Subject: Tomato harvesting robot for truss crops

Hello,

We supply picking systems to glasshouse builders, who fit them into complete growing lines. We add our own recognition software. We need a mobile robot that drives into a row, cuts ripe trusses with an arm and lays them in crates. Plan for 100 a year, at a works cost below 35,000 euros each.

It drives on concrete and on heating pipes: 51 mm pipes at 550 mm centres, with their tops 100 mm above the floor and ends that slope down to it. Top speed is 1.5 m/s on both. Loaded, it must stand on a 15 degree ramp with the power off, facing either way. Keep it within 850 mm wide, 1,650 mm long and 450 kg empty.

It carries four stacked 600 x 400 Euro crates, 2,000 N in all. Trusses weigh up to 0.8 kg and have stalks up to 8 mm thick. They hang 600 mm to either side of the row's middle, 700 to 1,300 mm above the pipes. A truss must not drop if the robot stops halfway through a cut. Some customers will fit their own tools, so the arm needs an ISO 9409-1-50-4-M6 face and a payload of 5 kg.

Supply is 48 V, with 4 hours' work at an average of 800 W. The air is damp, and leaves and sap get everywhere. People work in the same rows, so protective distances must follow ISO 13855. The crop closes off both sides, so the battery and the electrics must be serviced from the ends.

A machine shop with its own sheet-metal and welding department will build it. All tooling together may cost 30,000 euros, and there are two fitters for assembly.

Please send us your proposal.

Regards,
Purchasing

**Design reasoning**

**What the row asks for**

The robot comes to 388 kg, so 588 kg loaded. On 15 degrees that pulls with 588 × 9.81 × sin 15° = 1,490 N. The arm has two load cases: 0.8 kg all day, and 5 kg for a customer's tool.

**Design decisions**

1. **Floor and pipes without lifting gear.** Lowering a second set of wheels would mean lifting 5.8 kN in every row. Instead, the treads of four flanged rail wheels hang 45 mm above the floor. Pipes 100 mm high then raise the robot by 55 mm. The floor tyres drop only 14 mm, so they hang clear. They also lose the floor before the second axle reaches the pipes, so the driven rear axle goes on first.

2. **Keeping the floor tyres pressed down.** Two 250 mm wheels stand at mid-length between four castors. On rigid mounts an uneven floor would lift them. Each therefore rides on a hinged plate under a coil spring of about 12.5 N/mm, squeezed by 42 mm. That is 525 N, and the 385:200 lever makes it 1,010 N at the tyre.

3. **One gearmotor, three places.** Each floor wheel has a 400 W, 25:1 gearmotor; a third drives the rear rail axle. At 2 turns a second a 250 mm tyre does 1.57 m/s. The 150 mm rail wheels need 25:15 sprockets for the same speed. The motors' 4 N m brakes give 2 × 4 × 25 / 0.125 = 1,600 N on the floor. The front rail axle has its own 30 N m brake, so that all the weight brakes on wet pipes.

4. **A frame cut from plate.** A bolted profile frame needs brackets for the rail axles, the rail motor and the battery slides. Two 8 mm side plates take these directly. Shelves and top plate are 10 mm, the floor 5 mm, all S235, welded and powder coated. The rail axles are 25 mm C45. The crates stand almost over the front axle, so with the robot's own weight shared evenly a wheel there takes (194 + 184) / 2 = 189 kg, or 1,850 N. It acts 101 mm outside the bearing: 187 N m, or 122 MPa. This reverses with every turn, so fatigue at the seats and keyways must still be worked out.

5. **Crates low, shoulder just above them.** The deck lies at 448 mm and four crates reach 964 mm. A 458 mm column puts the shoulder at 1,028 mm, 64 mm above the top rim. The deck is 6 mm aluminium; steel would add 32 kg. It stands on posts clamped by through bolts.

6. **Six joints, not a lift.** A short arm on a lift would need 600 mm of guides sealed against sap, and could not tilt its blades to a slanting stalk. A six-axis arm has 408 + 376 = 784 mm from shoulder to wrist. The highest truss puts the wrist about 380 mm out and 420 mm up, a distance of 566 mm.

7. **Two joint sizes.** Joints 1 to 3 give 87 N m rated and 200 N m peak; joints 4 to 6 give 10 and 35. All use hollow 100:1 strain wave gears. For the large size, 1.4 N m × 100 × 0.7 = 98 N m covers the rating. At full reach 5 kg, centred 50 mm beyond the tool face, asks 5 × 9.81 × 0.961 = 47 N m of the shoulder, and the arm's own weight an estimated 67 N m. That 114 N m exceeds the rating and stays open, as a larger shoulder joint would add weight and cost. With a truss the estimate is 78 N m.

8. **Joints that part from outside.** Screws reached from inside would mean stripping a joint to remove its neighbour. Here ten hexagon heads pass through keyholes in the next flange, a twist of 10 or 12.5 degrees locks them, and a spanner tightens them from the side. At the upper arm tube, cap screws pass through collars.

9. **Housings within the tooling budget.** We need 300 of each size a year. Die-casting tools would take too much of the 30,000 euros, and milling from solid wastes most of the block. Sand castings in A356 need only patterns, core boxes and machining. Arm tubes are sawn, then bonded and pinned to their ends.

10. **Cut and hold in one stroke.** Two crossed blades carry rubber pads that grip the stalk as it is cut. A 250 N servo cylinder drives both through slanted slots. Allowing for friction, each blade has 5.8 N m: 94 N at the tip, 62 mm out. An 8 mm stalk takes an estimated 18 N to cut and 55 N in the pads. The cylinder locks itself, so the pads keep their grip through a stop.

11. **Wires through the arm.** Power and CAN, four wires, run through the hollow joints. The small joints' 7 mm bore has no room for the camera and cutter cables as well. Those hang outside in two loops, held by a tie on the forearm.

12. **Service from the ends.** The 42 kg battery rolls out at the front on slides rated for 120 kg. The drivers, the computer and the switchgear behind the door stand on one plate. With the rear door off, four plugs drawn and two screws out, it slides out whole.

13. **People in the row.** Two lidars at opposite corners look out under the deck and protect up to 5 m. On wet pipes (friction 0.1) braking from 1.5 m/s takes 1.5² / (2 × 0.98) = 1.15 m, and an estimated 0.5 s of response adds 0.75 m. Meanwhile someone may walk up at 1.6 m/s and reach in by 1.05 m. Together that asks for 1.9 + 1.6 × (1.5 / 0.98 + 0.5) + 1.05 = 6.2 m. The safety relay therefore holds the robot to 1 m/s, which asks for 0.51 + 0.5 + 1.6 × (1 / 0.98 + 0.5) + 1.05 = 4.5 m. With 0.2 m for the bumper and measuring error the travel field is 4.7 m, and at a creep of 0.15 m/s it is 2.4 m. The base moves only with the arm parked.

**Making**

- Frame, column, panels: laser-cut and welded. Critical threads and bores are made after welding.
- Axles, pivot bar, flanges, shafts: turned, then milled or ground.
- Housings and elbow: sand-cast, machined from few sides, painted.
- Joint caps: injection-moulded in two small moulds, 300 of each a year.
- Cutter body, camera post, door camera holder: printed in nylon powder, without tools.
- Blades: laser-cut 420 steel, hardened and ground.
- Bought: gearmotors, reducers, motors, brakes, bearings, castors, battery, controls, sensors.

**Assembly**

1. Weld and coat the frame and the swing arms.
2. Fit castors, rail axles, brake and chain, then the sprung drives.
3. Slide in the electrical plate and the battery; fit the lidars.
4. Fit panels, doors, bumpers, cover, posts, deck and column.
5. Build six joints on the bench, so that both fitters can work at once.
6. Join the arm from the foot outward, threading the bus before each cap closes.
7. Bolt on arm, cutter and camera; tie the cables and stack the crates.

**Check against the brief**

The model does not yet include the changes needed before release: its front castors have no brakes, its lidars protect only 5 m, its fields for turning and for the working arm are too short, it has no fields for tight row ends or open paths, and it has no aisle gates.

- Width: met, 774 of 850 mm over the panel screws. Length: met, 1,472 of 1,650 mm over the bumpers.
- Mass: met, 388 of 450 kg.
- Speed: missed. The gearing gives 1.57 m/s on floor and pipes, but the lidars' range allows only 1 m/s. For 1.5 m/s they must protect at least 6.4 m, bumper and measuring error included. A safety-rated lidar that does so in a 60 mm case must still be confirmed; a larger one needs more room under the deck.
- Changeover onto the pipes: to be tested. Once the tyres hang clear only the rear axle pulls, and at friction 0.1 it climbs only about 5 degrees empty and 3 with full crates, which load the front axle. How steep are your pipe ends? Steeper ones need floor tyres that drop further.
- 15 degree ramp: missed when loaded with the front uphill. The brakes hold 1,600 N, but the slope's pull then unloads the hinged tyres. At friction 0.6 they slip at about 10 degrees. Rear uphill, the pull presses them down, but the brakes have only 7 % to spare over 1,490 N; to be tested. Before release, the two front castors need spring-closed brakes on wheel and swivel, adding well over 588 × 9.81 × (sin 15° − sin 10°) = 490 N. Their release is still to be worked out: it must pass the turning swivel, and only 25 mm are free between the shelf and the battery tray.
- Four crates: met, stacked to 964 mm. Only the top one is open to the arm, so the crates must be restacked by hand or a crate changer added. Which do you want?
- 2,000 N on the deck: strength met. As a 400 mm strip spanning 606 mm it sees 63 MPa, and yields at 130 or more. Sag could reach 12 mm and is to be tested.
- Truss positions: within reach; arm paths among leaves to be tested.
- 5 kg payload: met for short moves only. Held at full reach it overloads the shoulder's continuous rating. With its centre 50 mm beyond the tool face it also takes a wrist joint to its rated 10 N m: 5 × 9.81 × 0.177 = 8.7 N m, plus the wrist's own weight, which is to be checked against the 1.3 N m left. Must any tool hold 5 kg at full reach for long? Then joint 2 needs a rating well above 114 N m and a third housing pattern.
- Tool face: met, four M6 on 50 mm with a 31.5 mm pilot.
- Cutting 8 mm stalks: met by calculation (94 N against 73 N at the tip), to be tested on the crop.
- Truss held through a stop: to be tested. The pads press a thin 3 mm stalk with only an estimated 9 N each, so 0.8 kg needs a friction of 0.44. If it slips, the pads must be thicker.
- 48 V: met. 4 hours: met with a new battery, 48 × 80 / 800 = 4.8 hours. It takes 83 % of the charge, so an aged battery is to be tested; with less capacity than that it misses the 4 hours and must be replaced.
- Damp and sap: seals, gaskets and filtered air are provided; to be tested.
- ISO 13855: not yet shown along the row. At 1 m/s the travel field has nothing to spare on an estimated response. The field round the working arm, 1,053 + 1,600 × 0.4 + 1,050 = 2,743 mm, assumes a 0.4 s stop and omits measuring error. Both stops must be measured, the arm's field lengthened and the speed lowered if need be. Missed for turning: the field of 836 + 1,600 × 0.35 + 1,050 = 2,446 mm all round allows 0.35 s to stop, but the wheels' response alone takes an estimated 0.5 s. Before release, it must grow to more than 836 + 1,600 × 0.5 + 1,050 = 2,686 mm. Walls and plants inside these fields stop the robot too: it halts 2.4 m before a wall, and turns only in a clear circle of 4.9 m, or more than 5.3 m with the longer field. Row ends and paths with less room need fields of their own, still to be worked out. Missed for driving on open paths, where someone can step in from the side: the driving fields are only 100 mm wider than the body on each side. Wider fields or lanes kept free of people must be worked out. Missed toward the next aisle as well. The crop hides it, so beyond 600 mm from the column the blade tips are held to 250 mm/s. Slow blades still cut, and a guard with a gap for 8 mm stalks would let fingertips in too. Before release, the aisles on both sides must therefore be kept empty while it picks, behind gates that stop the arm and the cutter when opened. Their safe radio link to the robot, and who fits them, are still to be settled.
- Service from the ends: met for battery and electrics; the 376 mm plate passes a 410 mm opening.
- Cost and tooling: not costed. Both sums, and the hours that two fitters need for 100 a year, are to be worked out before release. The plate frame, sand castings, two joint sizes and shared gearmotor serve them.

design.py (build123d, millimetres) builds the pieces and their assembly, and ends with product, the parts list, where each made piece names the folder of its shop programs. Its other words: bodies: what moves as one, the first standing still; joins: how the copies of a body hold; joints: a tree, each at 0 in the pose drawn; stops: copies that meet at the end of a range; loops: pins that close a linkage; couples: gears, screws, belts and cables; rolls: how it runs on the floor; springs: their two ends; cables: drawn only; order: each copy with the way it comes from, and how far; show: about six seconds of the product at work; along: threaded on before the wire is fixed; carries: the load of its use; yearly: how many are made in a year; spec: the ratings, loads, sizes and flows of such a product; drives: what moves each axis; tools: tool points with their payload. Part 1 of 5:

FILE: design.py
"""Tomato harvesting robot: floor-and-rail chassis, crate deck, six-axis arm on a column, truss cutter."""
import functools
import math
from collections import defaultdict

from build123d import *


# ---------------------------------------------------------------- body
WIDTH, LENGTH, EDGE_DEPTH = 770, 1472, 60  # length over both contact edges, which stand before every control
END = LENGTH / 2 - EDGE_DEPTH  # outer face of the end panels
CORNER, SKIN = 50, 2
CLEARANCE, BODY_TOP = 80, 400  # height of the body
POST_D, POST_H, DECK_T = 26, 42, 6
DECK_TOP = BODY_TOP + POST_H + DECK_T
DECK_POSTS = [(sx * 303, sy * y) for sx in (-1, 1) for sy in (-1, 1) for y in (END - 111, 165)]
POST_RING_D = 34  # a rubber ring centres each post in the cover
COVER_SCREWS = [(sx * 165, sy * (END - 14)) for sx in (-1, 1) for sy in (-1, 1)] + [(sx * 365, y) for sx in (-1, 1) for y in (-300, 0, 300)]
DECK_HOLE_AT, DECK_HOLE_D, DECK_SLIT_AT, DECK_SLIT = (297, 53 - END), 25, (322, 92 - END), (4.5, 94)  # beside the front lidar; the slit is 4.5 wide
LIDAR_AT, LIDAR_D, LIDAR_CUT = (338, 56 - END), 48, (62, 12)  # the cover's cut-out, and how far it is drawn out toward the post
LIDAR_BODY, LIDAR_SCREW = (60, 35), 35  # side and depth of its case under the top plate
LIDARS = [LIDAR_AT, (-LIDAR_AT[0], -LIDAR_AT[1])]
LAMP_Z, LAMP_H, LAMP_LEG = 317, 17, 37
DOOR_HALF, DOOR_LOW, DOOR_TOP, DOOR_GAP = 240, 150, 392, 1
DOOR_SEAL, DOOR_PROUD, DOOR_FRAME_T = (6, 2), 1.5, 3  # foam tape, squeezed by a quarter between door and frame, down to the spacers
DOOR_WAY, DOOR_WIDE, DOOR_LAP, DOOR_LEDGE = 205, 228, 15, 320  # half the frame's opening below and above its ledges; its lap behind the panel
HOOK_X, HOOK_L, HOOK_H, HOOK_BARB, TONGUE_L = 219, 70, 10, 6, 36
PANEL_HOLE, BARREL_PLAY, BARREL_FLAT = 5.5, 0.5, 1  # for M4 on a welded frame; round a control's barrel; depth of the flats of a lock's barrel
PANEL_JOINT = 560  # seam between end and side panels
END_PANEL_SCREWS, SIDE_PANEL_SCREWS, DOOR_SCREWS = (575, 612), 535, [(-218, 175), (218, 175)]
EDGE_H, EDGE_RAIL, EDGE_SCREWS, EDGE_LEAD = 30, (620, 20, 6), (-280, 0, 280), (322, 143)  # contact edges

# ---------------------------------------------------------------- doors: x across, height
STOP_AT, SELECTOR_AT, BUTTON_AT, SOCKET_AT = (-66, 370), (-66, 318), (66, 316), (66, 366)
LATCH_AT, LOCK_AT = (-202, 349), (202, 349)
SONARS = [(-30, 372), (30, 372)]
SOCKET_HOLE = 24  # D-size cut-out, with its screws at 19 x 24
SOCKET_SCREWS = [(SOCKET_AT[0] + x, SOCKET_AT[1] + y) for x in (-9.5, 9.5) for y in (-12, 12)]
DOOR_CAMERA_Z, DOOR_CAMERA, BEZEL = 335, (90, 25, 25), (97, 31, 1)
USB_X, USB_SHELL, USB_GRIP = 34, (8.3, 2.5, 6.6), (12.4, 6.5, 18)  # USB-C, in the camera's back
POCKETS, POCKET = [(-137, 340), (137, 340)], (80, 28, 18)
GAUGE_Z, GAUGE, GAUGE_SCREW = 283, (62, 34), 39
FAN_Z, FAN, FAN_SCREW, FILTER_T = 290, 120, 52.5, 10  # rear door
ISOLATOR_AT, CHARGE_AT, REAR_STOP_AT, RELEASE_AT, ANTENNA_AT = (-125, 290), (125, 290), (-125, 360), (125, 360), (125, 220)

# ---------------------------------------------------------------- frame
PLATE, HEAVY, FLOOR_T = 8, 10, 5
BAY = 190  # half the room between the side plates
SIDE_END, SHELF_START, SHELF_Z = END - 36, 505, 128
EDGE_Z = SHELF_Z + HEAVY / 2  # the shelves take a bump
SHELF_TOP, FRAME_TOP = SHELF_Z + HEAVY, BODY_TOP - SKIN
FRAME_UNDER = FRAME_TOP - HEAVY
GUSSET_Y, GUSSET_LOW, GUSSET_SCREW_Z = 140, 215, 240
SILLS = (-SHELF_START + PLATE / 2, -200, SHELF_START - PLATE / 2)
SLIDE, SLIDE_RAIL, SLIDE_Z, SLIDE_SCREWS, TRAY_SCREWS = (500, 53, 19), (28, 10), 193, (-620, -520, -260), (-610, -400, -190)
SLIDE_SHIM, SLIDE_PLAY = 2, 0.4  # the shims are picked from 0.5 to 3.5, in steps of 0.5, to suit the welded bay; a slide takes 0 to 0.8 of side play
SLIDE_ROOM = SLIDE[2] + SLIDE_PLAY
TRAY_Z, TRAY_HALF, TRAY_SIDE, TRAY_L = 163, BAY - SLIDE_SHIM - SLIDE_ROOM, 50, 490
BATTERY, BATTERY_FRONT = (320, 420, 185), -590
BATTERY_SCREWS = [(s * 130, BATTERY_FRONT + y) for s in (-1, 1) for y in (40, BATTERY[1] - 40)]
BOARD_Z, BOARD_T, BOARD_FRONT, BOARD_REAR, BOARD_HALF = 248, 3, -140, 610, BAY - 2  # electrical plate
LEDGE = 20
LEDGE_X, KEEPER_Y, BOARD_SCREW_Y = BAY - LEDGE / 2, BOARD_FRONT + 14, BOARD_REAR - 12  # the plate's front slides under two keepers; two screws just inside the rear door hold it
KEEPERS, BOARD_SCREWS = ([(s * LEDGE_X, y) for s in (-1, 1)] for y in (KEEPER_Y, BOARD_SCREW_Y))
KEEPER_NECK, KEEPER_D, KEEPER_H, KEEPER_PLAY = 10, 19, 7, 0.2
PLUG_Y, PLUG_X, PLUG, PLUG_WAY, PLUG_SCREW = BOARD_REAR - 20, (-126, -42, 42, 126), (68, 32, 42), (60, 24), 36  # every lead that leaves the plate passes one of four plugs under its rear edge
PLUG_TOP, SOCKET_BACK = BOARD_Z - BOARD_T - 3, 18
LOOM_BARS = [(y, 359) for y in (-520, -365, -210)] + [(y, 219) for y in (-90, 170, 510)]  # over the battery, and under the electrical plate
RAIL_SENSOR_AT, WINDOW_Y = (275, -590), 585  # the side plates' cable windows lie before the front mudguards
DRIVER_X = (-122, -28, 66)

# ---------------------------------------------------------------- running gear
WHEEL_D, WHEEL_W = 250, 50
SWING_X, PIVOT_Y, PIVOT_D = 300, 200, 25
AXIS_Z = WHEEL_D / 2
BUSH_OD, BUSH_L, BUSH_WALL, BUSH_FLANGE, BUSH_GRIP = 28, 21.5, 1.5, 35, 0.05
SWING_TUBE_D, SWING_TUBE_L = 44, 114
PIVOT_HALF = BAY + PLATE + SWING_TUBE_L + 2 * BUSH_WALL + 0.5
SPRING_X, SPRING_Y, TAB_Z, BRACKET_Z = 268, -185, 150, 300
SPRING_OD, SPRING_WIRE, SPRING_COILS, SPRING_FREE = 46, 5.5, 11, 184
SPRING_L = BRACKET_Z - TAB_Z - PLATE
SWING, BUMP, DROOP = (-4, 5), 35, 28.2  # the swing's range, and its tab's travel to each stop; the tyre follows the floor 14 down and 17 up
GEARBOX_D, GEARBOX_PILOT, GEARBOX_PCD, SHAFT_D, SHAFT_SEAT, SHAFT_END = 90, 60, 70, 22, 18, 61
MOTOR_BRAKE, MOTOR_END, MOTOR_PLUG = (87, 36), 215, 162  # the brake lies between winding and encoder; its rear face and the power plug, behind the gearbox's flange
GAUGE_HALF, AXLE_Y, AXLE_Z, AXLE_D, AXLE_SEAT = 275, 400, 120, 25, 20  # rails: 51 mm pipes at 550 centres, on trestles 100 high or more, so that the floor wheels hang free
RAIL_WHEEL_D, RAIL_FLANGE_D, RAIL_WHEEL_W, RAIL_HUB = 150, 190, 74, 50
AXLE_SHOULDER = GAUGE_HALF - RAIL_WHEEL_W / 2
AXLE_HALF = AXLE_SHOULDER + RAIL_HUB - 1
WHEEL_KEY, SPROCKET_KEY = (6, 6, 36), (8, 7, 22)  # DIN 6885 A
WHEEL_KEY_X, CHAIN_X = AXLE_SHOULDER + 24, 220  # the teeth begin here, clear of the bearings' bolt heads
BEARING_BOLTS, AXLE_SET = 99, 6  # UCFL205; slots let each axle be squared and the chain be tightened
BEARING_RELIEF = (12, 150)  # the floor and its weld stop short of each bearing's seat
AXLE_BRAKE, AXLE_BRAKE_PCD, AXLE_BRAKE_LUG, AXLE_BRAKE_LIFT, AXLE_BRAKE_HUB = (138, 24), 128, 16, 12, 40  # on the front axle, over the bolt heads of its right bearing, which is set true to it
AXLE_BRAKE_FLOAT = 1  # all round the hub, which follows the axle as that bends under load
BRAKE_LEAD_AT, BRAKE_LEAD_HOLE = (-300, 240), 12
CHAIN_PITCH, CHAIN_LINKS, ROLLER_D, TOOTH_W, SPROCKET_L = 12.7, 40, 8.5, 7.2, 28  # ISO 606 08B-1
MOTOR_TEETH, AXLE_TEETH = 25, 15
SPROCKET_KEY_X = CHAIN_X + TOOTH_W - SPROCKET_L / 2  # the axle's sprocket has its hub inboard
RAIL_MOTOR_AT = (285, 170)
CASTORS = [(sx * 155, sy * 589) for sy in (-1, 1) for sx in (-1, 1)]
CASTOR_BOLTS = [(x, y) for x in (-40, 40) for y in (-30, 30)]
CASTOR_D, CASTOR_TRAIL = 100, 38
WASHER_D, WASHER_T = 36, 5

# ---------------------------------------------------------------- crates and column
CRATE, CRATE_PITCH, CRATE_FOOT, CRATE_RIB, CRATE_WALL = (600, 400), 127, 8, 9, 2.5
CRATE_Y = 140 - END + CRATE[1] / 2
CRATE_STOPS = [(sx * x, CRATE_Y + sy * y) for x, y in ((295, 120), (220, 195)) for sx in (-1, 1) for sy in (-1, 1)]  # screw heads round the lowest crate's foot
ARM_Y = 830 - END
COLUMN_H, COLUMN_D, COLUMN_WALL, COLUMN_BASE, COLUMN_BOLT = 458, 133, 3, 200, 82
COLUMN_POSTS = [(sx * COLUMN_BOLT, ARM_Y + sy * COLUMN_BOLT) for sx in (-1, 1) for sy in (-1, 1)]
CABLE_HOLE, GROMMET_HOLE, GLAND_AT, GLAND_D, GLAND_WAYS = 60, 40, (-150, ARM_Y), 25, (-3.5, 3.5)
ARM_SOCKET_Z, ARM_SOCKET_SEAT, ARM_SOCKET_THREAD, ARM_SOCKET_FACE = 23.5, 55, (16, 1.5), 21  # M12 L-coded, IEC 61076-2-111, in the back of the arm's foot
ARM_PLUG_D, ARM_PLUG_REACH, ARM_PLUG_DROP, ARM_LEAD_Z, ARM_LEAD_HOLE = 19, 48, 36, COLUMN_H - 60, 16  # the angled plug, and where its cable enters the column
CABLE_WAYS, UPSTAND_H = [(0, ARM_Y), GLAND_AT], POST_H - 4  # a welded upstand round each keeps spray off the switchgear

# ---------------------------------------------------------------- arm
SHOULDER_H, UPPER_ARM, ELBOW_OFFSET, FOREARM, FLANGE_REACH = 122, 408, 121.5, 376, 94
POSE = (-28, -18, -27, 137.5, 88, 0)  # each joint's turn between housing and output flange
RANGE = 175
FOOT_D, FOOT_T, FOOT_PCD, DOWEL_D = 172, 12, 154, 6
UPPER_TUBE_D, FORE_TUBE_D, TUBE_WALL, TUBE_LAP, PIN_D = 86, 68, 3, 22, 4
LAP_GAP, PIN_HOLE = 0.6, 4.2  # a sawn tube stands clear of each shoulder, and its holes clear of the pins; epoxy fills both
COLLAR_D, COLLAR_L, ELBOW_L, FORE_END_L, FORE_BAND_W = 114, 28, 66, 24, 5
SPANNER_GROOVE = (46, 4)  # floor and height of the forearm end's groove, where a 5.5 spanner reaches the seam screws
TOOL_FACE_D, TOOL_PCD, TOOL_PILOT = 63, 50, 31.5  # ISO 9409-1-50-4-M6
TOOL_SOCKET_PITCH = 1  # M8 x 1 panel thread
TOOL_PLUG_Z, TOOL_ROOM, TOOL_BOARD_D, TOOL_BOARD_PCD, TOOL_BOARD_LIFT = 19, (46, 24), 44, 36, 3
SEAM_SCREWS, SEAM_START, LOCATOR_ANGLE, LOCATOR_DEPTH = 10, 18, 72, 3.2
TOOL_LOCATOR_SEAT, TOOL_LOCATOR_FACE = 35, 7  # the tool flange's locating screw is sunk in a spot face
SPIGOT, FIT, PILOT_FIT, BOND, UNDERSIZE = 6, 0.04, 0.1, 0.3, 0.99  # length of a pilot; play of a running fit, a pilot and a bonded lap; bore of a rubber band over its seat
PILOT_LIP, BEARING_LIP, PRELOAD_GAP = 1.2, 4, 0.8  # centres an output flange on its reducer; seat of the rear bearing's wave spring, and its room
ENCODER_T, ENCODER_GAP, TUBE_GRIP = 3, 0.5, 0.04  # each encoder ring, and the gap behind it; the wire tube's press fit
STUD_RELIEF = 2  # in the housing's floor, under the stud of each board spacer
POST_ANGLE, SPACER_ANGLE = 30, 90  # first of three cap posts, and of three board spacers and brake screws
CAP_WALL, CARRIER_T, PCB_T, RING_WALL, BLEND = 2.5, 4, 1.6, 1.5, 4
CAP_BEAD, RIM_BEAD = (0.6, 4), (0.6, 2.5)  # how far each stands out, and its width
GASKET_T, CAP_GAP = 3, 2  # the cap seats on its posts, and squeezes the foam by a third


class Large:
    """Joints 1 to 3. z runs from the output to the cap."""
    name, m, scale = "Large", 4, 1.45
    d, nose_d, branch_d, side, nose = 118, 115, 112, 64, -66.5
    step, sweep, ramp = -45, 18.5, 3  # the nose's crease: its place on the flanks, how far it sweeps toward the nose, and its width
    rim, slant, top, cap_r, cap_tie = 48, 10, 82, 8, 1.4
    out, lip, flange_d, pcd, pilot, twist, keyhole = 76.5, 4, 110, 98, 84, 10, 8.6
    ribs = (16, 20, 39)  # radii of the middle pocket, and of the ring of pockets
    gear_face, gear_out_d, gear_out_pcd, gear_seat, gear_t, gear_od, gear_pcd, gear_d, gear_end = -68, 76, 57, -50, 12, 110, 100, 86, -30
    race_d = 85  # the output bearing's roller circle, inside the outer ring
    gear_bolts, input_end, input_d, input_pcd, input_m, input_screw = 12, -26, 44, 36, 3, 10
    stator_d, gap_d, rotor_bore, stack, winding, shoulder_d = 85, 63, 51, (-16, -3), 5.5, 81
    floor, room_d, slot_w, slot_x, slot_z = 12, 102, 12, 44.5, (-6, 26)
    bearing, stub, bearing_od, bearing_w, shaft_bore, flat = "6805", 25, 37, 7, 20.5, 1
    brake_d, brake_l, brake_pcd, brake_m, brake_screw, brake_nm = 66, 18, 58, 3, 25, 2.5
    ring_d, tube_d, tube_bore = 44, 19, 15
    tube_bearing, journal, tube_bearing_od, tube_bearing_w = "6703", 17, 23, 4
    post_r, post_l, spacer_r, spacer_l, board_d, guide_hole = 46.5, 55, 44, 35, 100, 18
    seam_screw, seam_washer, gear_screw, flange_screw = 12, 0.8, 20, 12
    plugs = dict(side=(30, 0), tube=(0, 21), can_side=(28, 12), can_tube=(14, 22), motor=(-38.5, 0), brake=(-35, 14))
    terminal_pitch, motor_pitch, motor_plug_h, motor_wire = 5.08, 3.5, 16, 2
    rated, peak, speed, amps = 87, 200, 150, 20  # at 0.15 N m an ampere, the peak takes 19 A through a gear of 70 %
    gear = "sealed strain wave reducer, high-torque hollow size 25, built to order, 100 to 1, 87 N m, outer ring 110 with crossed rollers on 85 for 258 N m"  # the stock gear set and bearing, without the stock end covers
    motor = "frameless torque motor 85 x 13, bore 51, 48 V, 1.4 N m"
    grams = dict(case=1030, output=380, input=170, stator=290, rotor=115, brake=240, hub=15, disc=20, ring=28, inner=1.2, outer=2.8)


class Small:
    """Joints 4 to 6, laid out like the large one. The inside is."""
    name, m, scale = "Small", 3, 1
    d, nose_d, branch_d, side, nose = 75, 74, 71, 46, -48.5
    step, sweep, ramp = -29, 16, 1.2
    rim, slant, top, cap_r, cap_tie = 30, 12, 60, 5, 9.5
    out, lip, flange_d, pcd, pilot, twist, keyhole = 56.5, 3, 70, 60, 50, 12.5, 6.8
    ribs = (9, 12, 22.5)
    gear_face, gear_out_d, gear_out_pcd, gear_seat, gear_t, gear_od, gear_pcd, gear_d, gear_end = -50, 44, 33, -36, 9, 70, 62, 52, -20
    race_d = 50
    gear_bolts, input_end, input_d, input_pcd, input_m, input_screw = 8, -17, 24, 19, 2, 8
    stator_d, gap_d, rotor_bore, stack, winding, shoulder_d = 50, 35, 26, (-10, -2), 4, 47
    floor, room_d, slot_w, slot_x, slot_z = 7, 66, 9, 27, (-5, 17)
    bearing, stub, bearing_od, bearing_w, shaft_bore, flat = "6801", 12, 21, 5, 9.5, 0.5
    brake_d, brake_l, brake_pcd, brake_m, brake_screw, brake_nm = 42, 12, 36, 2.5, 16, 0.3
    ring_d, tube_d, tube_bore = 24, 9, 7
    tube_bearing, journal, tube_bearing_od, tube_bearing_w = "MR128", 8, 12, 3.5
    post_r, post_l, spacer_r, spacer_l, board_d, guide_hole = 29, 40, 26, 25, 63, 9
    seam_screw, seam_washer, gear_screw, flange_screw = 8, 0, 16, 10
    plugs = dict(side=(14, 0), tube=(0, 13), can_side=(16, 8), can_tube=(10, 15), motor=(-20, 0), brake=(-17, 10.5))
    terminal_pitch, motor_pitch, motor_plug_h, motor_wire = 3.5, 2.5, 15, 1.2
    rated, peak, speed, amps = 10, 35, 180, 7  # at 0.074 N m an ampere, the peak takes 6.8 A
    gear = "sealed strain wave reducer, high-torque hollow size 14, built to order, 100 to 1, 10 N m, outer ring 70 with crossed rollers on 50 for 74 N m"  # likewise
    motor = "frameless torque motor 50 x 8, bore 26, 48 V, 0.25 N m"
    grams = dict(case=360, output=105, input=50, stator=72, rotor=24, brake=70, hub=7, disc=6, ring=9, inner=0.35, outer=0.85)


for size in (Large, Small):
    size.deck = size.floor + CARRIER_T  # rear face of the bearing carrier
    size.seat = size.deck - 1 - PRELOAD_GAP - size.bearing_w  # front face of the rear bearing
    size.board = size.deck + size.spacer_l
    size.hub_af = size.stub + 4  # the brake's hexagon hub
    size.tube_start, size.tube_end = -size.out - SPIGOT, size.board - 1.5
    size.tube_seat = size.tube_end - size.tube_bearing_w  # front face of the wire tube's bearing
    size.ring_z = size.tube_seat - ENCODER_GAP - ENCODER_T  # front face of the output's encoder ring
    size.shaft_end = size.ring_z - ENCODER_GAP
    size.reader_y = -size.ring_d / 2 - 2.5
    size.flange_seat = size.gear_face - size.flange_screw + 6  # under the heads of the output screws
    size.input_seat = size.input_end + size.input_screw - 4  # under the heads of the rotor screws
RATIO = 100
BUS_WIRE, CAN_WIRE = 2.2, 1  # 1.5 mm2 from the foot to the tool board, to match the arm's 16 A fuse
TOOL_BUS_AT, TOOL_CAN_AT, TOOL_LEAD_AT = (12.5, 0), (-4, 0), (-12, 0)  # the tool board's plugs

# ---------------------------------------------------------------- cutter: z forward from the tool flange, x up
DISC_D, DISC_T, TOOL_H, TOOL_W, TOOL_BODY_L, NOSE_L, NOSE_W = 68, 8, 34, 30, 50, 40, 32
LIMITER_D, LIMITER_L = 9, 3  # steel sleeves under the washers
NOSE_SCREWS = [(x, y) for x in (-12, 12) for y in (-9, 9)]
CYLINDER, CYLINDER_END, STROKE = (16, 24, 46), TOOL_BODY_L - 6, 10  # servo cylinder
CUTTER_FORCE, CUTTER_SPEED, BLADE_SWING = 250, 10, 14.4
LEAD_GROOVE, LEAD_Z = 5, 30  # under the cylinder, for its lead
BLADE_PIVOT, BLADE_T, BLADE_L, BLADE_W, BLADE_LAP, BEVEL = 83, 2.5, 62, 14.5, 0.8, 30
BLADE_EDGE, BLADE_HEEL, BLADE_PLAY = 24, 7, 0.03  # the edge begins at a heel, which stops the stalk between the pads; gap of each blade from the middle
CAM_REACH, CAM_ANGLE, CAM_SLOT, CAM_W, CAM_MOUTH, CAM_PRONG = 22, 16, 11.5, 3.1, 2.5, 4.5  # drive pin behind the pivot when shut; the slots, open at the rear so that the blades draw out
SHIM_T, PIVOT_L, PIVOT_SLEEVE, PIVOT_SLEEVE_L = 0.8, 20, 8, 6  # room beside each blade; the pivot screw's shoulder; the sleeve through which the springs press
DISC_SPRING, DISC_SPRING_H, DISC_SPRINGS, STACK_ROOM = (8, 4.2, 0.3), 0.4, 8, 8.6  # DIN 2093 B 8; each one's fitted height; they are stacked in series, in a bore of the nose
STACK_FOOT = BLADE_PLAY + BLADE_T + PIVOT_SLEEVE_L
PIVOT_SEAT = STACK_FOOT + DISC_SPRINGS * DISC_SPRING_H
FINGER, FINGER_DROP, FINGER_SCREWS = (21, BLADE_L, 8.1, 14.1), 11.5, (28, 52)
FINGER_SCREW_Y = (FINGER[2] + FINGER[3]) / 2
PAD = (FINGER[1] - FINGER[0], 8, 8)  # 40 Shore A: each presses with 9 N on a 3 mm stalk when shut, and with 55 N on an 8 mm one when the edges meet
CAMERA, CAMERA_UP, CAMERA_Z, CAMERA_POST_W, CAMERA_POST_T = (42, 42, 23), 74, 66, 19, 7
CAMERA_FOOT_SCREWS, CAMERA_FOOT_T = (26, 42), 9

# ---------------------------------------------------------------- settings of the safety relay, the lidars and the arm controller
TOP_SPEED, CREEP_SPEED, SLOW_TOOL, TOOL_FORCE = 1000, 150, 250, 150  # mm/s of the base, whose gears allow 1570 but whose lidars do not, and of the blade tips; N at the tool
AISLE_HALF, TIP_REACH = 600, 1053  # from the column's axis to the crop, and to the blade tips of the stretched arm
WALK_SPEED, LEAN_IN = 1600, 1050  # ISO 13855, for a scan plane 425 above the floor
ARM_STOP_TIME, TURN_STOP_TIME = 0.4, 0.35  # seconds, with the lidar's and the relay's response; the turn's is too short and must grow, as the wheels' response alone takes an estimated 0.5
FIELDS = {"travel": 4700, "creep": 2400,  # ahead of the leading lidar, and 100 wider than the body each side; 200 of each is for the bumper and measuring error
          "turn": LENGTH / 2 + 100 + WALK_SPEED * TURN_STOP_TIME + LEAN_IN,  # all round the middle of the body, whose corners sweep 815
          "pick": TIP_REACH + WALK_SPEED * ARM_STOP_TIME + LEAN_IN}  # all round the column; in a row it ends sideways at the crop

CLEAR = {2: 2.4, 2.5: 2.9, 3: 3.4, 4: 4.5, 5: 5.5, 6: 6.6, 8: 9, 10: 11, 14: 15.5}
PITCH = {2: 0.4, 2.5: 0.45, 3: 0.5, 4: 0.7, 5: 0.8, 6: 1, 8: 1.25, 10: 1.5, 14: 2, 16: 1, 22: 1, 25: 1.5}
TAP_DRILL = {2: 1.6, 2.5: 2.05, 3: 2.5, 4: 3.3, 5: 4.2, 6: 5, 8: 6.8, 10: 8.5}
COUNTERBORE = {2: 4.2, 3: 6.2, 4: 7.6}
UP = (Align.CENTER, Align.CENTER, Align.MIN)
CUT = Mode.SUBTRACT
ORIGIN = [(0, 0)]


# ================================================================ features
def ring_of(d, count, start=0):
    return [(d / 2 * math.cos(a), d / 2 * math.sin(a)) for a in (math.radians(start + 360 * k / count) for k in range(count))]


def facing(origin, way, x_dir=None):
    return Plane(origin=origin, z_dir=way, x_dir=x_dir or ((0, 1, 0) if abs(way[0]) > 0.9 else (1, 0, 0)))


def rod(d, z0, z1, at=ORIGIN, on=Plane.XY, mode=Mode.ADD):
    with Locations(*[on.location * Pos(x, y, min(z0, z1)) for x, y in at]):
        Cylinder(d / 2, abs(z1 - z0), align=UP, mode=mode)


def bore(d, z0, z1, at=ORIGIN, on=Plane.XY):
    rod(d, z0, z1, at, on, CUT)


def pad(w, h, z0, z1, r=0, at=ORIGIN, on=Plane.XY, mode=Mode.ADD):
    """Rectangles of w by h, with corners of r, from z0 to z1."""
    with BuildSketch(on.offset(min(z0, z1))) as outline:
        with Locations(*at):
            if r and 2 * r >= min(w, h):
                SlotOverall(max(w, h), min(w, h), rotation=90 * (h > w))
            elif r:
                RectangleRounded(w, h, r)
            else:
                Rectangle(w, h)
    extrude(outline.sketch, abs(z1 - z0), dir=on.z_dir, mode=mode)


def block(x0, x1, y0, y1, z0, z1, r=0, on=Plane.XY, mode=Mode.ADD):
    pad(abs(x1 - x0), abs(y1 - y0), z0, z1, r, [((x0 + x1) / 2, (y0 + y1) / 2)], on, mode)


def hexagon(flats, z0, z1, at=ORIGIN, on=Plane.XY, mode=Mode.ADD):
    with BuildSketch(on.offset(min(z0, z1))) as outline:
        with Locations(*at):
            RegularPolygon(flats / 2, 6, major_radius=False)
    extrude(outline.sketch, abs(z1 - z0), dir=on.z_dir, mode=mode)


def tapped(m, depth, at=ORIGIN, on=Plane.XY):
    """Blind threads into the face `on`, each with its tap drill's run-out."""
    bore(m, 0, -depth, at, on)
    bore(TAP_DRILL[m], 0, -depth - 2.5 * PITCH[m], at, on)


def half_section(profile):
    """Radius and height of each corner of a turned piece, from (diameter, z) or (diameter, z, chamfer)."""
    corners, points = [Vector(p[0] / 2, p[1]) for p in profile], []
    for k, (p, here) in enumerate(zip(profile, corners)):
        ends = [here + (to - here).normalized() * p[2] for to in (corners[k - 1], corners[(k + 1) % len(corners)])] if len(p) > 2 else [here]
        points += [(e.X, e.Y) for e in ends]
    return points


def turned(profile, on=Plane.XY, mode=Mode.ADD):
    with BuildSketch(Plane(on.origin, on.x_dir, -on.y_dir)) as section:
        Polygon(*half_section(profile), align=None)
    revolve(section.sketch, Axis(on.origin, on.z_dir), mode=mode)


def sleeve(od, bore_d, z0, z1, on=Plane.XY, mode=Mode.ADD):
    turned([(bore_d, z0), (od, z0), (od, z1), (bore_d, z1)], on, mode)


def make_sleeve(od, bore_d, z0, z1):
    with BuildPart() as ring:
        sleeve(od, bore_d, z0, z1)
    return ring.part


# ================================================================ standard parts
CAP_HEAD = {2: (3.8, 1.5), 2.5: (4.5, 2), 3: (5.5, 2.5), 4: (7, 3), 5: (8.5, 4), 6: (10, 5), 8: (13, 6), 10: (16, 8)}
BUTTON_HEAD = {3: (5.7, 1.65, 2), 4: (7.6, 2.2, 2.5), 5: (9.5, 2.75, 3), 6: (10.5, 3.3, 4), 8: (14, 4.4, 5)}
HEX_HEAD = {3: (5.5, 2), 4: (7, 2.8), 6: (10, 4), 8: (13, 5.3), 14: (21, 8.8)}


def make_screw(standard, m, length):
    with BuildPart() as screw:
        rod(m, -length, 0)
        if standard == "ISO4762":
            rod(CAP_HEAD[m][0], 0, m)
            hexagon(CAP_HEAD[m][1], m / 2, m, mode=CUT)
        elif standard == "ISO7380":
            d, h, key = BUTTON_HEAD[m]
            turned([(0, 0), (d, 0), (d, 0.15 * h), (0.85 * d, 0.55 * h), (0.5 * d, h), (0, h)])
            hexagon(key, 0.4 * h, h, mode=CUT)
        elif standard == "ISO4017":
            hexagon(HEX_HEAD[m][0], 0, HEX_HEAD[m][1])
        elif standard == "ISO4026":
            hexagon(m / 2, -m / 2, 0, mode=CUT)
        else:  # pan head for plastics
            rod(5.6, 0, 2.2)
            pad(3, 0.7, 1, 2.2, mode=CUT)
            pad(0.7, 3, 1, 2.2, mode=CUT)
    return screw.part


def make_nut(m, flats, height):
    with BuildPart() as nut:
        hexagon(flats, 0, height)
        bore(m, 0, height)
    return nut.part


def make_lock_nut(m, flats, height, collar_d, total):
    with BuildPart() as nut:
        hexagon(flats, 0, height)
        turned([(0, height), (collar_d, height), (0.85 * collar_d, total), (0, total)])
        bore(m, 0, total)
    return nut.part


def make_seam_screw(j):
    with BuildPart() as screw:
        rod(j.m, j.seam_washer - j.seam_screw, 0)
        rod(2 * j.m, 0, j.seam_washer)
        hexagon(HEX_HEAD[j.m][0], j.seam_washer, j.seam_washer + HEX_HEAD[j.m][1])
    return screw.part


def make_pivot_screw():
    with BuildPart() as screw:
        turned([(0, 3), (7, 3, 0.3), (7, 0), (PIN_D - 0.02, 0), (PIN_D - 0.02, -PIVOT_L), (3, -PIVOT_L), (3, -PIVOT_L - 7, 0.3), (0, -PIVOT_L - 7)])
        hexagon(2, 1.5, 3, mode=CUT)
    return screw.part


def make_disc_spring():
    """As fitted; its middle lies on z = 0, and its inner edge on top."""
    (od, bore_d, t), top = DISC_SPRING, DISC_SPRING_H / 2
    with BuildPart() as disc:
        turned([(od, -top), (od, t - top), (bore_d, top), (bore_d, top - t)])
    return disc.part


def make_pin(d, length):
    with BuildPart() as pin:
        turned([(0, 0), (d, 0, 0.3), (d, length, 0.3), (0, length)])
    return pin.part


def make_standoff(length, stud):
    with BuildPart() as standoff:
        hexagon(5.5, 0, length)
        rod(3, -stud, 0)
        bore(3, length - 7, length)
    return standoff.part


def make_bearing_ring(bore_d, od, w, outer):
    """The balls are drawn as a ridge of the outer ring, which runs in the inner ring's groove"""
    play, back = (0.05, od) if outer else (0, bore_d)
    race = bore_d + 0.31 * (od - bore_d) + 2 * play
    groove, z0, z1 = race - 0.8, 0.38 * w + play, 0.62 * w - play
    with BuildPart() as ring:
        turned([(back, 0), (race, 0), (race, z0), (groove, z0), (groove, z1), (race, z1), (race, w), (back, w)])
    return ring.part


def make_key(w, h, length):
    with BuildPart() as key:
        pad(length, w + 0.02, 0, h, w / 2 + 0.01)  # tight in the shaft's P9 keyway
    return key.part


# ================================================================ frame
GEARBOX_SCREWS, AXLE_BRAKE_SCREWS = ring_of(GEARBOX_PCD, 4, 45), ring_of(AXLE_BRAKE_PCD, 3, 90)


def make_side_plate():
    """x runs along the row, y up."""
    with BuildPart() as plate:
        block(-SIDE_END, SIDE_END, SHELF_TOP, FRAME_UNDER, 0, PLATE)
        block(-SHELF_START, SHELF_START, CLEARANCE, SHELF_TOP, 0, PLATE)
        block(-52, 52, 40, AXIS_Z + 70, 0, PLATE, 30, mode=CUT)  # the gearbox swings in here
        pad(70, 100, 0, PLATE, 25, [(-WINDOW_Y, 295)], mode=CUT)  # for cables
        bore(BRAKE_LEAD_HOLE, 0, PLATE, [BRAKE_LEAD_AT])
        bore(5, 0, PLATE, [(x - AXLE_Y, AXLE_Z + y) for x, y in AXLE_BRAKE_SCREWS])
        bore(CLEAR[5], 0, PLATE, [(y, SLIDE_Z) for y in SLIDE_SCREWS])
        pad(32 + AXLE_SET, 32, 0, PLATE, 16, [(s * AXLE_Y, AXLE_Z) for s in (-1, 1)], mode=CUT)
        pad(CLEAR[14] + AXLE_SET, CLEAR[14], 0, PLATE, CLEAR[14] / 2, [(s * AXLE_Y + t * BEARING_BOLTS / 2, AXLE_Z) for s in (-1, 1) for t in (-1, 1)], mode=CUT)
        bore(PIVOT_D, 0, PLATE, [(PIVOT_Y, AXIS_Z)])
        bore(GEARBOX_PILOT + 0.5, 0, PLATE, [RAIL_MOTOR_AT])
        bore(CLEAR[6], 0, PLATE, [(RAIL_MOTOR_AT[0] + x, RAIL_MOTOR_AT[1] + y) for x, y in GEARBOX_SCREWS])
    return plate.part


def make_floor_plate():
    with BuildPart() as plate:
        pad(2 * BAY, 2 * SHELF_START, 0, FLOOR_T)
        bore(12, 0, FLOOR_T, [(0, y) for y in (-350, 0, 350)])  # drains
        pad(300, 80, 0, FLOOR_T, 10, [(-200, 0), (200, 0)], mode=CUT)  # the drive motors dip in here
        pad(2 * BEARING_RELIEF[0], BEARING_RELIEF[1], 0, FLOOR_T, 5, [(sx * BAY, sy * AXLE_Y) for sx in (-1, 1) for sy in (-1, 1)], mode=CUT)
    return plate.part


def make_sill():
    with BuildPart() as sill:
        block(-BAY, BAY, CLEARANCE + FLOOR_T, SHELF_TOP, -PLATE / 2, PLATE / 2)
    return sill.part


def inner_outline(z0, z1):
    pad(WIDTH - 2 * SKIN, 2 * (END - SKIN), z0, z1, CORNER - SKIN + 1)


def edge_threads(ys, z):
    for s in (-1, 1):
        tapped(4, 10, [(y, 0) for y in ys], facing((s * (WIDTH / 2 - SKIN), 0, z), (s, 0, 0)))


def make_shelf():
    """The front one; it carries two castors."""
    with BuildPart() as shelf:
        inner_outline(0, HEAVY)
        block(-WIDTH, WIDTH, -SHELF_START, END, 0, HEAVY, mode=CUT)
        bore(8, 0, HEAVY, [(cx + x, cy + y) for cx, cy in CASTORS[:2] for x, y in CASTOR_BOLTS])
        bore(16 + BARREL_PLAY, 0, HEAVY, [RAIL_SENSOR_AT])
        edge_threads([-y for y in (*END_PANEL_SCREWS, SIDE_PANEL_SCREWS)], HEAVY / 2)
        tapped(5, 10, [(x, 0) for x in EDGE_SCREWS], facing((0, SKIN - END, HEAVY / 2), (0, -1, 0)))
    return shelf.part


TOP_SCREWS = [s * y for s in (-1, 1) for y in (*END_PANEL_SCREWS, SIDE_PANEL_SCREWS, 180)]
LIDAR_SCREWS = ring_of(2 * LIDAR_SCREW, 2, 45)


def make_top_plate():
    with BuildPart() as plate:
        inner_outline(0, HEAVY)
        for y0, y1 in ((-600, -360), (-320, 10), (290, 620)):
            block(-160, 160, y0, y1, 0, HEAVY, 30, mode=CUT)
        pad(115, 250, 0, HEAVY, 30, [(sx * 288, sy * 360) for sx in (-1, 1) for sy in (-1, 1)], mode=CUT)
        pad(115, 190, 0, HEAVY, 30, [(sx * 288, 0) for sx in (-1, 1)], mode=CUT)
        bore(CABLE_HOLE, 0, HEAVY, CABLE_WAYS)
        bore(LIDAR_D + 3, 0, HEAVY, LIDARS)
        bore(20, 0, HEAVY, [(s * SPRING_X, SPRING_Y) for s in (-1, 1)])  # for the key
        bore(16, 0, HEAVY, KEEPERS + BOARD_SCREWS)  # for the driver, before the cover goes on
        bore(4, 0, HEAVY, [(cx + x, cy + y) for cx, cy in LIDARS for x, y in LIDAR_SCREWS] + COVER_SCREWS)
        bore(8, 0, HEAVY, DECK_POSTS + COLUMN_POSTS)
        edge_threads(TOP_SCREWS, HEAVY / 2)
    return plate.part


def make_gusset():
    with BuildPart() as gusset:
        block(BAY + PLATE, WIDTH / 2 - SKIN, GUSSET_LOW, FRAME_UNDER, -PLATE / 2, PLATE / 2)
        bore(50, -PLATE, PLATE, [(290, 350)])
        tapped(4, 10, [(GUSSET_SCREW_Z, 0)], facing((WIDTH / 2 - SKIN, 0, 0), (1, 0, 0)))
    return gusset.part


def make_spring_bracket():
    half = -SPRING_Y - GUSSET_Y - PLATE / 2
    with BuildPart() as bracket:
        block(BAY + PLATE - SPRING_X, 35, -half, half, 0, PLATE)
        bore(CLEAR[10], 0, PLATE)
    return bracket.part


def make_mudguard():
    """It closes an end of a wheel well."""
    with BuildPart() as guard:
        block(BAY + PLATE, WIDTH / 2 - SKIN, SHELF_TOP, FRAME_UNDER, -BOARD_T / 2, BOARD_T / 2)
    return guard.part


def make_ledge():
    """The electrical plate slides in on two of these."""
    with BuildPart() as ledge:
        block(BOARD_FRONT, BOARD_REAR, -LEDGE / 2, LEDGE / 2, -LEDGE / 2, LEDGE / 2)
        tapped(6, 12, [(KEEPER_Y, 0), (BOARD_SCREW_Y, 0)], Plane.XY.offset(LEDGE / 2))
    return ledge.part


KEEPER = [(CLEAR[6], 0), (KEEPER_NECK, 0), (KEEPER_NECK, BOARD_T + KEEPER_PLAY), (KEEPER_D, BOARD_T + KEEPER_PLAY, 0.8), (KEEPER_D, KEEPER_H), (CLEAR[6], KEEPER_H)]


def make_loom_bar():
    """It carries the loom clear of the battery, or of the drives."""
    with BuildPart() as bar:
        pad(2 * BAY, 25, 0, BOARD_T)
        pad(4, 10, 0, BOARD_T, 2, [(x, 0) for x in range(-165, 166, 30)], mode=CUT)  # for cable ties
    return bar.part


# ================================================================ running gear
def make_swing_plate():
    """x runs along the row, y up from the wheel's axis."""
    tab = TAB_Z - AXIS_Z
    with BuildPart() as plate:
        with BuildSketch():
            Polygon((PIVOT_Y + 35, -35), (PIVOT_Y + 35, 35), (0, 48), (SPRING_Y - 35, 48), (SPRING_Y - 35, tab - 20), (-45, -45), (45, -45), align=None)
            fillet(vertices(), 15)
        extrude(amount=HEAVY)
        bore(GEARBOX_PILOT + 0.5, 0, HEAVY)
        bore(CLEAR[6], 0, HEAVY, GEARBOX_SCREWS)
        bore(SWING_TUBE_D + 0.3, 0, HEAVY, [(PIVOT_Y, 0)])
    return plate.part


SWING_TUBE = [(BUSH_OD, 0, 0.5), (SWING_TUBE_D, 0, 1), (SWING_TUBE_D, SWING_TUBE_L, 1), (BUSH_OD, SWING_TUBE_L, 0.5)]
END_WASHER = [(8.5, 0), (WASHER_D, 0), (WASHER_D, WASHER_T, 1), (8.5, WASHER_T)]
RAIL_WHEEL = [(AXLE_SEAT, 0, 0.5), (RAIL_FLANGE_D, 0, 1.5), (RAIL_FLANGE_D, 5), (RAIL_WHEEL_D, 11), (RAIL_WHEEL_D, RAIL_WHEEL_W, 3), (126, RAIL_WHEEL_W, 1), (120, RAIL_HUB), (AXLE_SEAT, RAIL_HUB, 0.5)]
GUIDE_L = BRACKET_Z - TAB_Z + DROOP
SPRING_GUIDE = [(0, 0), (14, 0, 0.5), (14, DROOP + PLATE + BUMP), (30, DROOP + PLATE + BUMP, 1), (30, GUIDE_L, 1), (0, GUIDE_L)]
PIVOT_BAR = [(0, -PIVOT_HALF), (PIVOT_D - FIT, -PIVOT_HALF, 1), (PIVOT_D - FIT, PIVOT_HALF, 1), (0, PIVOT_HALF)]
AXLE = [(0, -AXLE_HALF), (AXLE_SEAT - 0.02, -AXLE_HALF, 1), (AXLE_SEAT - 0.02, -AXLE_SHOULDER), (AXLE_D - FIT, -AXLE_SHOULDER, 0.3),
        (AXLE_D - FIT, AXLE_SHOULDER, 0.3), (AXLE_SEAT - 0.02, AXLE_SHOULDER), (AXLE_SEAT - 0.02, AXLE_HALF, 1), (0, AXLE_HALF)]
KEYWAY_TOP, WHEEL_KEYWAY_TOP, WHEEL_KEYWAY = SHAFT_D / 2 + 2.8, AXLE_SEAT / 2 + 2.8, WHEEL_KEY[0] + 0.05  # DIN 6885, D10


def make_turned(profile):
    with BuildPart() as piece:
        turned(profile)
    return piece.part


def make_swing_tab():
    with BuildPart() as tab:
        block(-30, SWING_X - SPRING_X, -28, 28, 0, PLATE)
        bore(24, 0, PLATE)
    return tab.part


def make_spring_guide():
    with BuildPart() as guide:
        turned(SPRING_GUIDE)
        tapped(10, 20, on=Plane.XY.offset(GUIDE_L))
        tapped(8, 18, on=facing((0, 0, 0), (0, 0, -1)))
    return guide.part


def make_pivot_bar():
    with BuildPart() as bar:
        turned(PIVOT_BAR)
        for s in (-1, 1):
            tapped(8, 18, on=facing((0, 0, s * PIVOT_HALF), (0, 0, s)))
    return bar.part


def make_axle():
    """Keyways look along x."""
    with BuildPart() as axle:
        turned(AXLE)
        for s in (-1, 1):
            tapped(8, 18, on=facing((0, 0, s * AXLE_HALF), (0, 0, s)))
        pad(WHEEL_KEY[0], WHEEL_KEY[2], AXLE_SEAT / 2 - 3.5, AXLE_D, 3, [(0, -WHEEL_KEY_X), (0, WHEEL_KEY_X)], Plane.YZ, CUT)
        pad(SPROCKET_KEY[0], SPROCKET_KEY[2], AXLE_D / 2 - 4, AXLE_D, 4, [(0, SPROCKET_KEY_X)], Plane.YZ, CUT)
    return axle.part


def make_rail_wheel():
    with BuildPart() as wheel:
        turned(RAIL_WHEEL)
        block(0, WHEEL_KEYWAY_TOP, -WHEEL_KEYWAY / 2, WHEEL_KEYWAY / 2, 0, RAIL_HUB, mode=CUT)
    return wheel.part


def make_bush():
    with BuildPart() as bush:
        turned([(PIVOT_D, BUSH_WALL), (BUSH_FLANGE, BUSH_WALL), (BUSH_FLANGE, 0), (BUSH_OD + BUSH_GRIP, 0), (BUSH_OD + BUSH_GRIP, BUSH_WALL - BUSH_L, 0.5), (PIVOT_D, BUSH_WALL - BUSH_L)])
    return bush.part


def make_gearmotor():
    """Its flange lies on z = 0; the plugs look along y."""
    with BuildPart() as case:
        turned([(0, 3), (GEARBOX_PILOT, 3, 0.5), (GEARBOX_PILOT, 0), (GEARBOX_D, 0, 1), (GEARBOX_D, -98, 1), (0, -98)])
        pad(66, 66, -112, -98, 6)
        pad(60, 60, MOTOR_BRAKE[1] - MOTOR_END, -112, 8)
        rod(MOTOR_BRAKE[0], -MOTOR_END, MOTOR_BRAKE[1] - MOTOR_END)
        rod(56, -240, -MOTOR_END)
        pad(22, 14, -MOTOR_PLUG - 12.5, -MOTOR_PLUG + 12.5, 3, [(0, 36)])
        pad(18, 12, -236, -218, 3, [(0, 32)])
        bore(25.1, -25, 3)
        bore(6, -14, 0, GEARBOX_SCREWS)
    return case.part


def make_gearmotor_shaft():
    with BuildPart() as shaft:
        turned([(0, -24.9), (25, -24.9), (25, SHAFT_SEAT), (SHAFT_D - 0.02, SHAFT_SEAT), (SHAFT_D - 0.02, SHAFT_END, 1), (0, SHAFT_END)])
        pad(5.96, 36, SHAFT_D / 2 - 3, SHAFT_D / 2 + 2.5, 3, [(0, 39)], Plane.YZ)  # key
        bore(8, SHAFT_END - 19, SHAFT_END)
    return shaft.part


def make_wheel_centre():
    with BuildPart() as centre:
        turned([(SHAFT_D, 0, 0.5), (48, 0), (54, 18), (196, 18), (200, 4), (220, 4), (220, 4 + WHEEL_W), (200, 4 + WHEEL_W), (196, 34), (54, 34), (48, 44), (SHAFT_D, 44, 0.5)])
        block(0, KEYWAY_TOP, -3, 3, 0, 44, mode=CUT)
        bore(36, 0, 50, ring_of(128, 6))
    return centre.part


def make_tyre():
    with BuildPart() as tyre:
        turned([(220, 4), (WHEEL_D, 4, 3), (WHEEL_D, 4 + WHEEL_W, 3), (220, 4 + WHEEL_W)])
    return tyre.part


def make_bearing_housing():
    with BuildPart() as housing:
        with BuildSketch():
            Polygon((-65, -9), (-20, -28), (20, -28), (65, -9), (65, 9), (20, 28), (-20, 28), (-65, 9), align=None)
            fillet(vertices(), 8)
        extrude(amount=14)
        turned([(0, 0), (68, 0), (68, 14), (62, 27), (0, 27)])
        bore(33.8, 0, 27)
        bore(16, 0, 14, ring_of(BEARING_BOLTS, 2))
    return housing.part


def make_bearing_insert():
    with BuildPart() as ring:
        sleeve(33.7, AXLE_D, 1.7, 35.8)
        bore(6, 0, 20, [(0, 31)], Plane.YZ)  # grub screw
    return ring.part


def make_axle_brake():
    """Its back lies on z = 0; the disc, armature and springs run inside."""
    (d, length), way = AXLE_BRAKE, AXLE_BRAKE_HUB + 2 * AXLE_BRAKE_FLOAT
    with BuildPart() as brake:
        turned([(way, 0), (d, 0, 0.5), (d, length, 1), (way, length)])
        bore(CLEAR[5], 0, length, AXLE_BRAKE_SCREWS)
        bore(14, AXLE_BRAKE_LUG, length, AXLE_BRAKE_SCREWS)
    return brake.part


def make_axle_brake_hub():
    w, h, length = SPROCKET_KEY
    with BuildPart() as hub:
        sleeve(AXLE_BRAKE_HUB, AXLE_D, -length / 2, length / 2)
        block(0, AXLE_D / 2 + 3.3, -w / 2 - 0.02, w / 2 + 0.02, -length, length, mode=CUT)
    return hub.part


def pitch_radius(teeth):
    return CHAIN_PITCH / 2 / math.sin(math.pi / teeth)

CHAIN_SPAN = math.dist(RAIL_MOTOR_AT, (AXLE_Y, AXLE_Z))
CHAIN_LEAN = math.asin((pitch_radius(MOTOR_TEETH) - pitch_radius(AXLE_TEETH)) / CHAIN_SPAN)
CHAIN_RUN = CHAIN_SPAN * math.cos(CHAIN_LEAN) / CHAIN_PITCH  # pitches in one straight
CHAIN_WRAP = AXLE_TEETH * (0.5 - CHAIN_LEAN / math.pi)  # pitches round the small sprocket
CHAIN_START = 90 - math.degrees(CHAIN_LEAN)  # where the upper run leaves each sprocket


def chain_pins():
    """The motor's sprocket is at the origin and the axle's on x."""
    big, small = (Vector(pitch_radius(n), 0) for n in (MOTOR_TEETH, AXLE_TEETH))
    upper, lower, far = Vector(1, 0).rotate(Axis.Z, CHAIN_START - 90), Vector(1, 0).rotate(Axis.Z, -CHAIN_START - 90), Vector(CHAIN_SPAN, 0)
    for s in range(CHAIN_LINKS):
        if s < CHAIN_RUN:
            yield big.rotate(Axis.Z, CHAIN_START) + upper * s * CHAIN_PITCH
        elif s < CHAIN_RUN + CHAIN_WRAP:
            yield far + small.rotate(Axis.Z, CHAIN_START - (s - CHAIN_RUN) * 360 / AXLE_TEETH)
        elif s < 2 * CHAIN_RUN + CHAIN_WRAP:
            yield far + small.rotate(Axis.Z, -CHAIN_START) + lower * (s - CHAIN_RUN - CHAIN_WRAP) * CHAIN_PITCH
        else:
            yield big.rotate(Axis.Z, CHAIN_START + (CHAIN_LINKS - s) * 360 / MOTOR_TEETH)


def make_chain():
    pins = [(p.X, p.Y) for p in chain_pins()]
    with BuildPart() as chain:
        for z in (-7, 4):
            with BuildSketch(Plane.XY.offset(z)):
                line = Polygon(*pins[::-1], align=None, mode=Mode.PRIVATE)
                add(offset(line, 5.5, kind=Kind.INTERSECTION, mode=Mode.PRIVATE))
                add(offset(line, -5.5, kind=Kind.INTERSECTION, mode=Mode.PRIVATE), mode=CUT)
            extrude(amount=3)
        rod(ROLLER_D, -4, 4, pins)
    return chain.part


def make_sprocket(teeth, bore_d, key_w, key_top):
    r, seat = pitch_radius(teeth), ROLLER_D / 2 + 0.1
    with BuildPart() as sprocket:
        rod(2 * r + 5, 0, TOOTH_W)
        with BuildSketch() as gaps:
            with PolarLocations(r, teeth):
                Circle(seat)
                Polygon((-1.5, -seat + 0.3), (4, -seat - 1.6), (4, seat + 1.6), (-1.5, seat - 0.3), align=None)
        extrude(amount=TOOTH_W, mode=CUT)
        rod(45, 0, SPROCKET_L)
        bore(bore_d, 0, SPROCKET_L)
        block(0, key_top, -key_w / 2 - 0.02, key_w / 2 + 0.02, 0, SPROCKET_L, mode=CUT)
        bore(6, 0, 25, [(0, 18)], Plane.YZ)  # set screw on the key
    return sprocket.part


def make_castor_plate():
    with BuildPart() as plate:
        pad(100, 85, -3, 0, 7.5)
        bore(9, -3, 0, CASTOR_BOLTS)
        turned([(0, -3), (46, -3), (59, -7.5), (12, -7.5), (12, -15.7), (18, -15.7), (12, -18.7), (0, -18.7)])  # ball race and king pin
    return plate.part


def make_castor_fork():
    axle = CASTOR_D / 2 - SHELF_Z
    with BuildPart() as fork:
        with BuildSketch(Plane.XZ):
            Polygon((32, -13), (-32, -13), (-CASTOR_TRAIL - 16, axle - 12), (-CASTOR_TRAIL + 6, axle - 14), (32, -24), align=None)
            fillet(vertices().sort_by(Axis.Y)[:2], 9)
        extrude(amount=24.5, both=True)
        block(-80, 80, -22, 22, -120, -15.5, mode=CUT)
        turned([(0, -13), (64, -13), (59, -7.6), (0, -7.6)])
        bore(12.1, -16, 0)
        rod(10, -32, 32, [(-CASTOR_TRAIL, axle)], Plane.XZ)
        for s in (-1, 1):
            hexagon(16, s * 24.5, s * 31, [(-CASTOR_TRAIL, axle)], Plane.XZ)
    return fork.part


def make_castor_wheel():
    with BuildPart() as wheel:
        half = [(10.1, 21.8), (22, 21.8), (22, 6), (70, 6), (76, 16), (CASTOR_D, 16, 4)]
        turned(half + [(p[0], -p[1], *p[2:]) for p in half[::-1]])
    return wheel.part


# ================================================================ covers
def channel(half, high, t, y0, y1):
    """A sheet of t bent to a U, with its web's outside on z = 0."""
    block(-half, half, 0, 2 * high, -y1, -y0, 2 * t, Plane.XZ)
    block(-half + t, half - t, t, 2 * high, -y1, -y0, t, Plane.XZ, CUT)
    block(-half, half, high, 2 * high, -y1, -y0, on=Plane.XZ, mode=CUT)


def make_tray():
    with BuildPart() as tray:
        channel(TRAY_HALF, TRAY_SIDE, SKIN, -SIDE_END, TRAY_L - SIDE_END)
        bore(CLEAR[6], 0, SKIN, BATTERY_SCREWS)
        pad(110, 22, 0, SKIN, 11, [(0, 22 - SIDE_END)], mode=CUT)  # grip
        bore(CLEAR[5], -TRAY_HALF, TRAY_HALF, [(y, SLIDE_Z - TRAY_Z) for y in TRAY_SCREWS], Plane.YZ)
    return tray.part


def make_slide_channel():
    """x runs along the row; its back lies on z = 0."""
    length, high, thick = SLIDE
    with BuildPart() as slide:
        block(-SIDE_END, length - SIDE_END, -high / 2, high / 2, 0, thick - 2)
        pad(2 * LENGTH, SLIDE_RAIL[0] + 0.2, thick - SLIDE_RAIL[1] - 0.1, thick, mode=CUT)
        bore(5, 0, thick, [(y, 0) for y in SLIDE_SCREWS])
    return slide.part


def make_slide_rail():
    length, thick, (high, t) = SLIDE[0], SLIDE_ROOM, SLIDE_RAIL
    with BuildPart() as rail:
        block(-SIDE_END, length - SIDE_END, -high / 2, high / 2, thick - t, thick)
        block(-SIDE_END - 16, -SIDE_END, -6, 6, thick - t, thick - 2, 3)  # release lever
        bore(5, thick - t, thick, [(y, 0) for y in TRAY_SCREWS])
    return rail.part


def make_slide_shim():
    length, high, _ = SLIDE
    with BuildPart() as shim:
        block(-SIDE_END, length - SIDE_END, -high / 2, high / 2, 0, SLIDE_SHIM, 3)
        bore(CLEAR[5], 0, SLIDE_SHIM, [(y, 0) for y in SLIDE_SCREWS])
    return shim.part


# width, length, height and places of the bought units on the electrical plate
UNITS = {"Wheel driver": (90, 130, 48, [(x, -45) for x in DRIVER_X]), "Converter 12 V": (52, 110, 36, [(141, -45)]), "Arm controller": (300, 180, 110, [(-30, 150)]), "Brake chopper": (56, 180, 60, [(155, 150)]),
         "Computer": (210, 150, 70, [(-78, 365)]), "Router": (90, 120, 32, [(75, 365)]), "Motion controller": (60, 160, 35, [(155, 365)])}
SOCKETS, SOCKET_H, BACK_SOCKET_Z = defaultdict(set), 4, 30  # each unit has a socket wherever the wiring plugs in: on top, or in the tall arm controller's back
DIN_Y, DIN_L, DIN_SCREWS = 515, 366, (-160, 160)  # EN 60715 rail, 35 x 7.5, a hand's length behind the rear door
SWITCHGEAR = {"Fuse holder": (27, 85, 70, [-169]), "Control fuse": (17.5, 80, 62, [-146]), "Charge fuse": (17.5, 80, 62, [-128]), "Contactor": (45, 78, 86, [-96, -50]), "Precharge relay": (17.5, 80, 62, [-18]),
              "Charge relay": (17.5, 80, 62, [0]), "Safety relay": (67.5, 99, 114, [43]), "Converter 24 V": (40, 100, 100, [98]), "Terminal block": (50, 72, 48, [144]), "Cutter terminal": (12, 60, 48, [176])}
PLUGS, PLUG_SCREWS = [(x, PLUG_Y) for x in PLUG_X], [(x + s * PLUG_SCREW, PLUG_Y) for x in PLUG_X for s in (-1, 1)]


def unit_feet(w, length):
    return [(s * (w / 2 - 20), t * (length / 2 + 6)) for s, t in ((-1, -1), (1, 1))]


def make_electrical_plate():
    with BuildPart() as plate:
        block(-BOARD_HALF, BOARD_HALF, BOARD_FRONT, BOARD_REAR, BOARD_Z - BOARD_T, BOARD_Z, 6)
        feet = [(cx + x, cy + y) for w, length, _, places in UNITS.values() for cx, cy in places for x, y in unit_feet(w, length)]
        bore(4, BOARD_Z - BOARD_T, BOARD_Z, feet + PLUG_SCREWS + [(x, DIN_Y) for x in DIN_SCREWS])
        bore(7, BOARD_Z - BOARD_T, BOARD_Z, BOARD_SCREWS)
        pad(PLUG_WAY[0] + 0.6, PLUG_WAY[1] + 0.6, BOARD_Z - BOARD_T, BOARD_Z, 3, PLUGS, mode=CUT)
        with BuildSketch(Plane.XY.offset(BOARD_Z)):  # notches for the keepers' necks, with a lead-in
            x, y = LEDGE_X - KEEPER_NECK / 2 - 1, KEEPER_Y + KEEPER_NECK / 2 + 1
            Polygon((x - 4, BOARD_FRONT), (BAY, BOARD_FRONT), (BAY, y), (x, y), (x, BOARD_FRONT + 8), align=None)
            mirror(about=Plane.YZ)
        extrude(amount=-BOARD_T, mode=CUT)
    return plate.part


def plug_nose(grip=0, mode=Mode.ADD):
    """A key at one end lets it in one way round only."""
    w, deep = PLUG_WAY[0] - 5 + grip, PLUG_WAY[1] - 5 + grip
    pad(w, deep, PLUG_TOP, PLUG_TOP + 14, 2, mode=mode)
    pad(4 + grip, 3, PLUG_TOP, PLUG_TOP + 14, at=[(20, deep / 2)], mode=mode)


def make_plate_socket():
    with BuildPart() as inlet:
        pad(*PLUG_WAY, PLUG_TOP, BOARD_Z + SOCKET_BACK, 3)
        pad(2 * PLUG_SCREW + 10, PLUG[1], BOARD_Z, BOARD_Z + 2, 3)
        plug_nose(mode=CUT)
        bore(CLEAR[4], BOARD_Z, BOARD_Z + 2, ring_of(2 * PLUG_SCREW, 2))
    return inlet.part


def make_plate_plug():
    """Its latch is left out"""
    with BuildPart() as plug:
        pad(*PLUG[:2], PLUG_TOP - PLUG[2], PLUG_TOP, 3)
        plug_nose(0.03)
    return plug.part


def make_unit(name):
    w, length, h, _ = UNITS[name]
    with BuildPart() as unit:
        pad(w, length + 24, 0, 2, 4)
        pad(w, length, 2, h, 3)
        pad(4, length - 30, h - 5, h, at=[(x, 0) for x in range(-int(w / 2) + 15, int(w / 2) - 10, 15)], mode=CUT)  # cooling fins
        low, high = (BACK_SOCKET_Z - 6, BACK_SOCKET_Z + 6) if name == "Arm controller" else (h - 5, h + SOCKET_H)
        pad(12, 2 * SOCKET_H, low, high, 1, sorted(SOCKETS[name]))
        bore(CLEAR[4], 0, 2, unit_feet(w, length))
    return unit.part
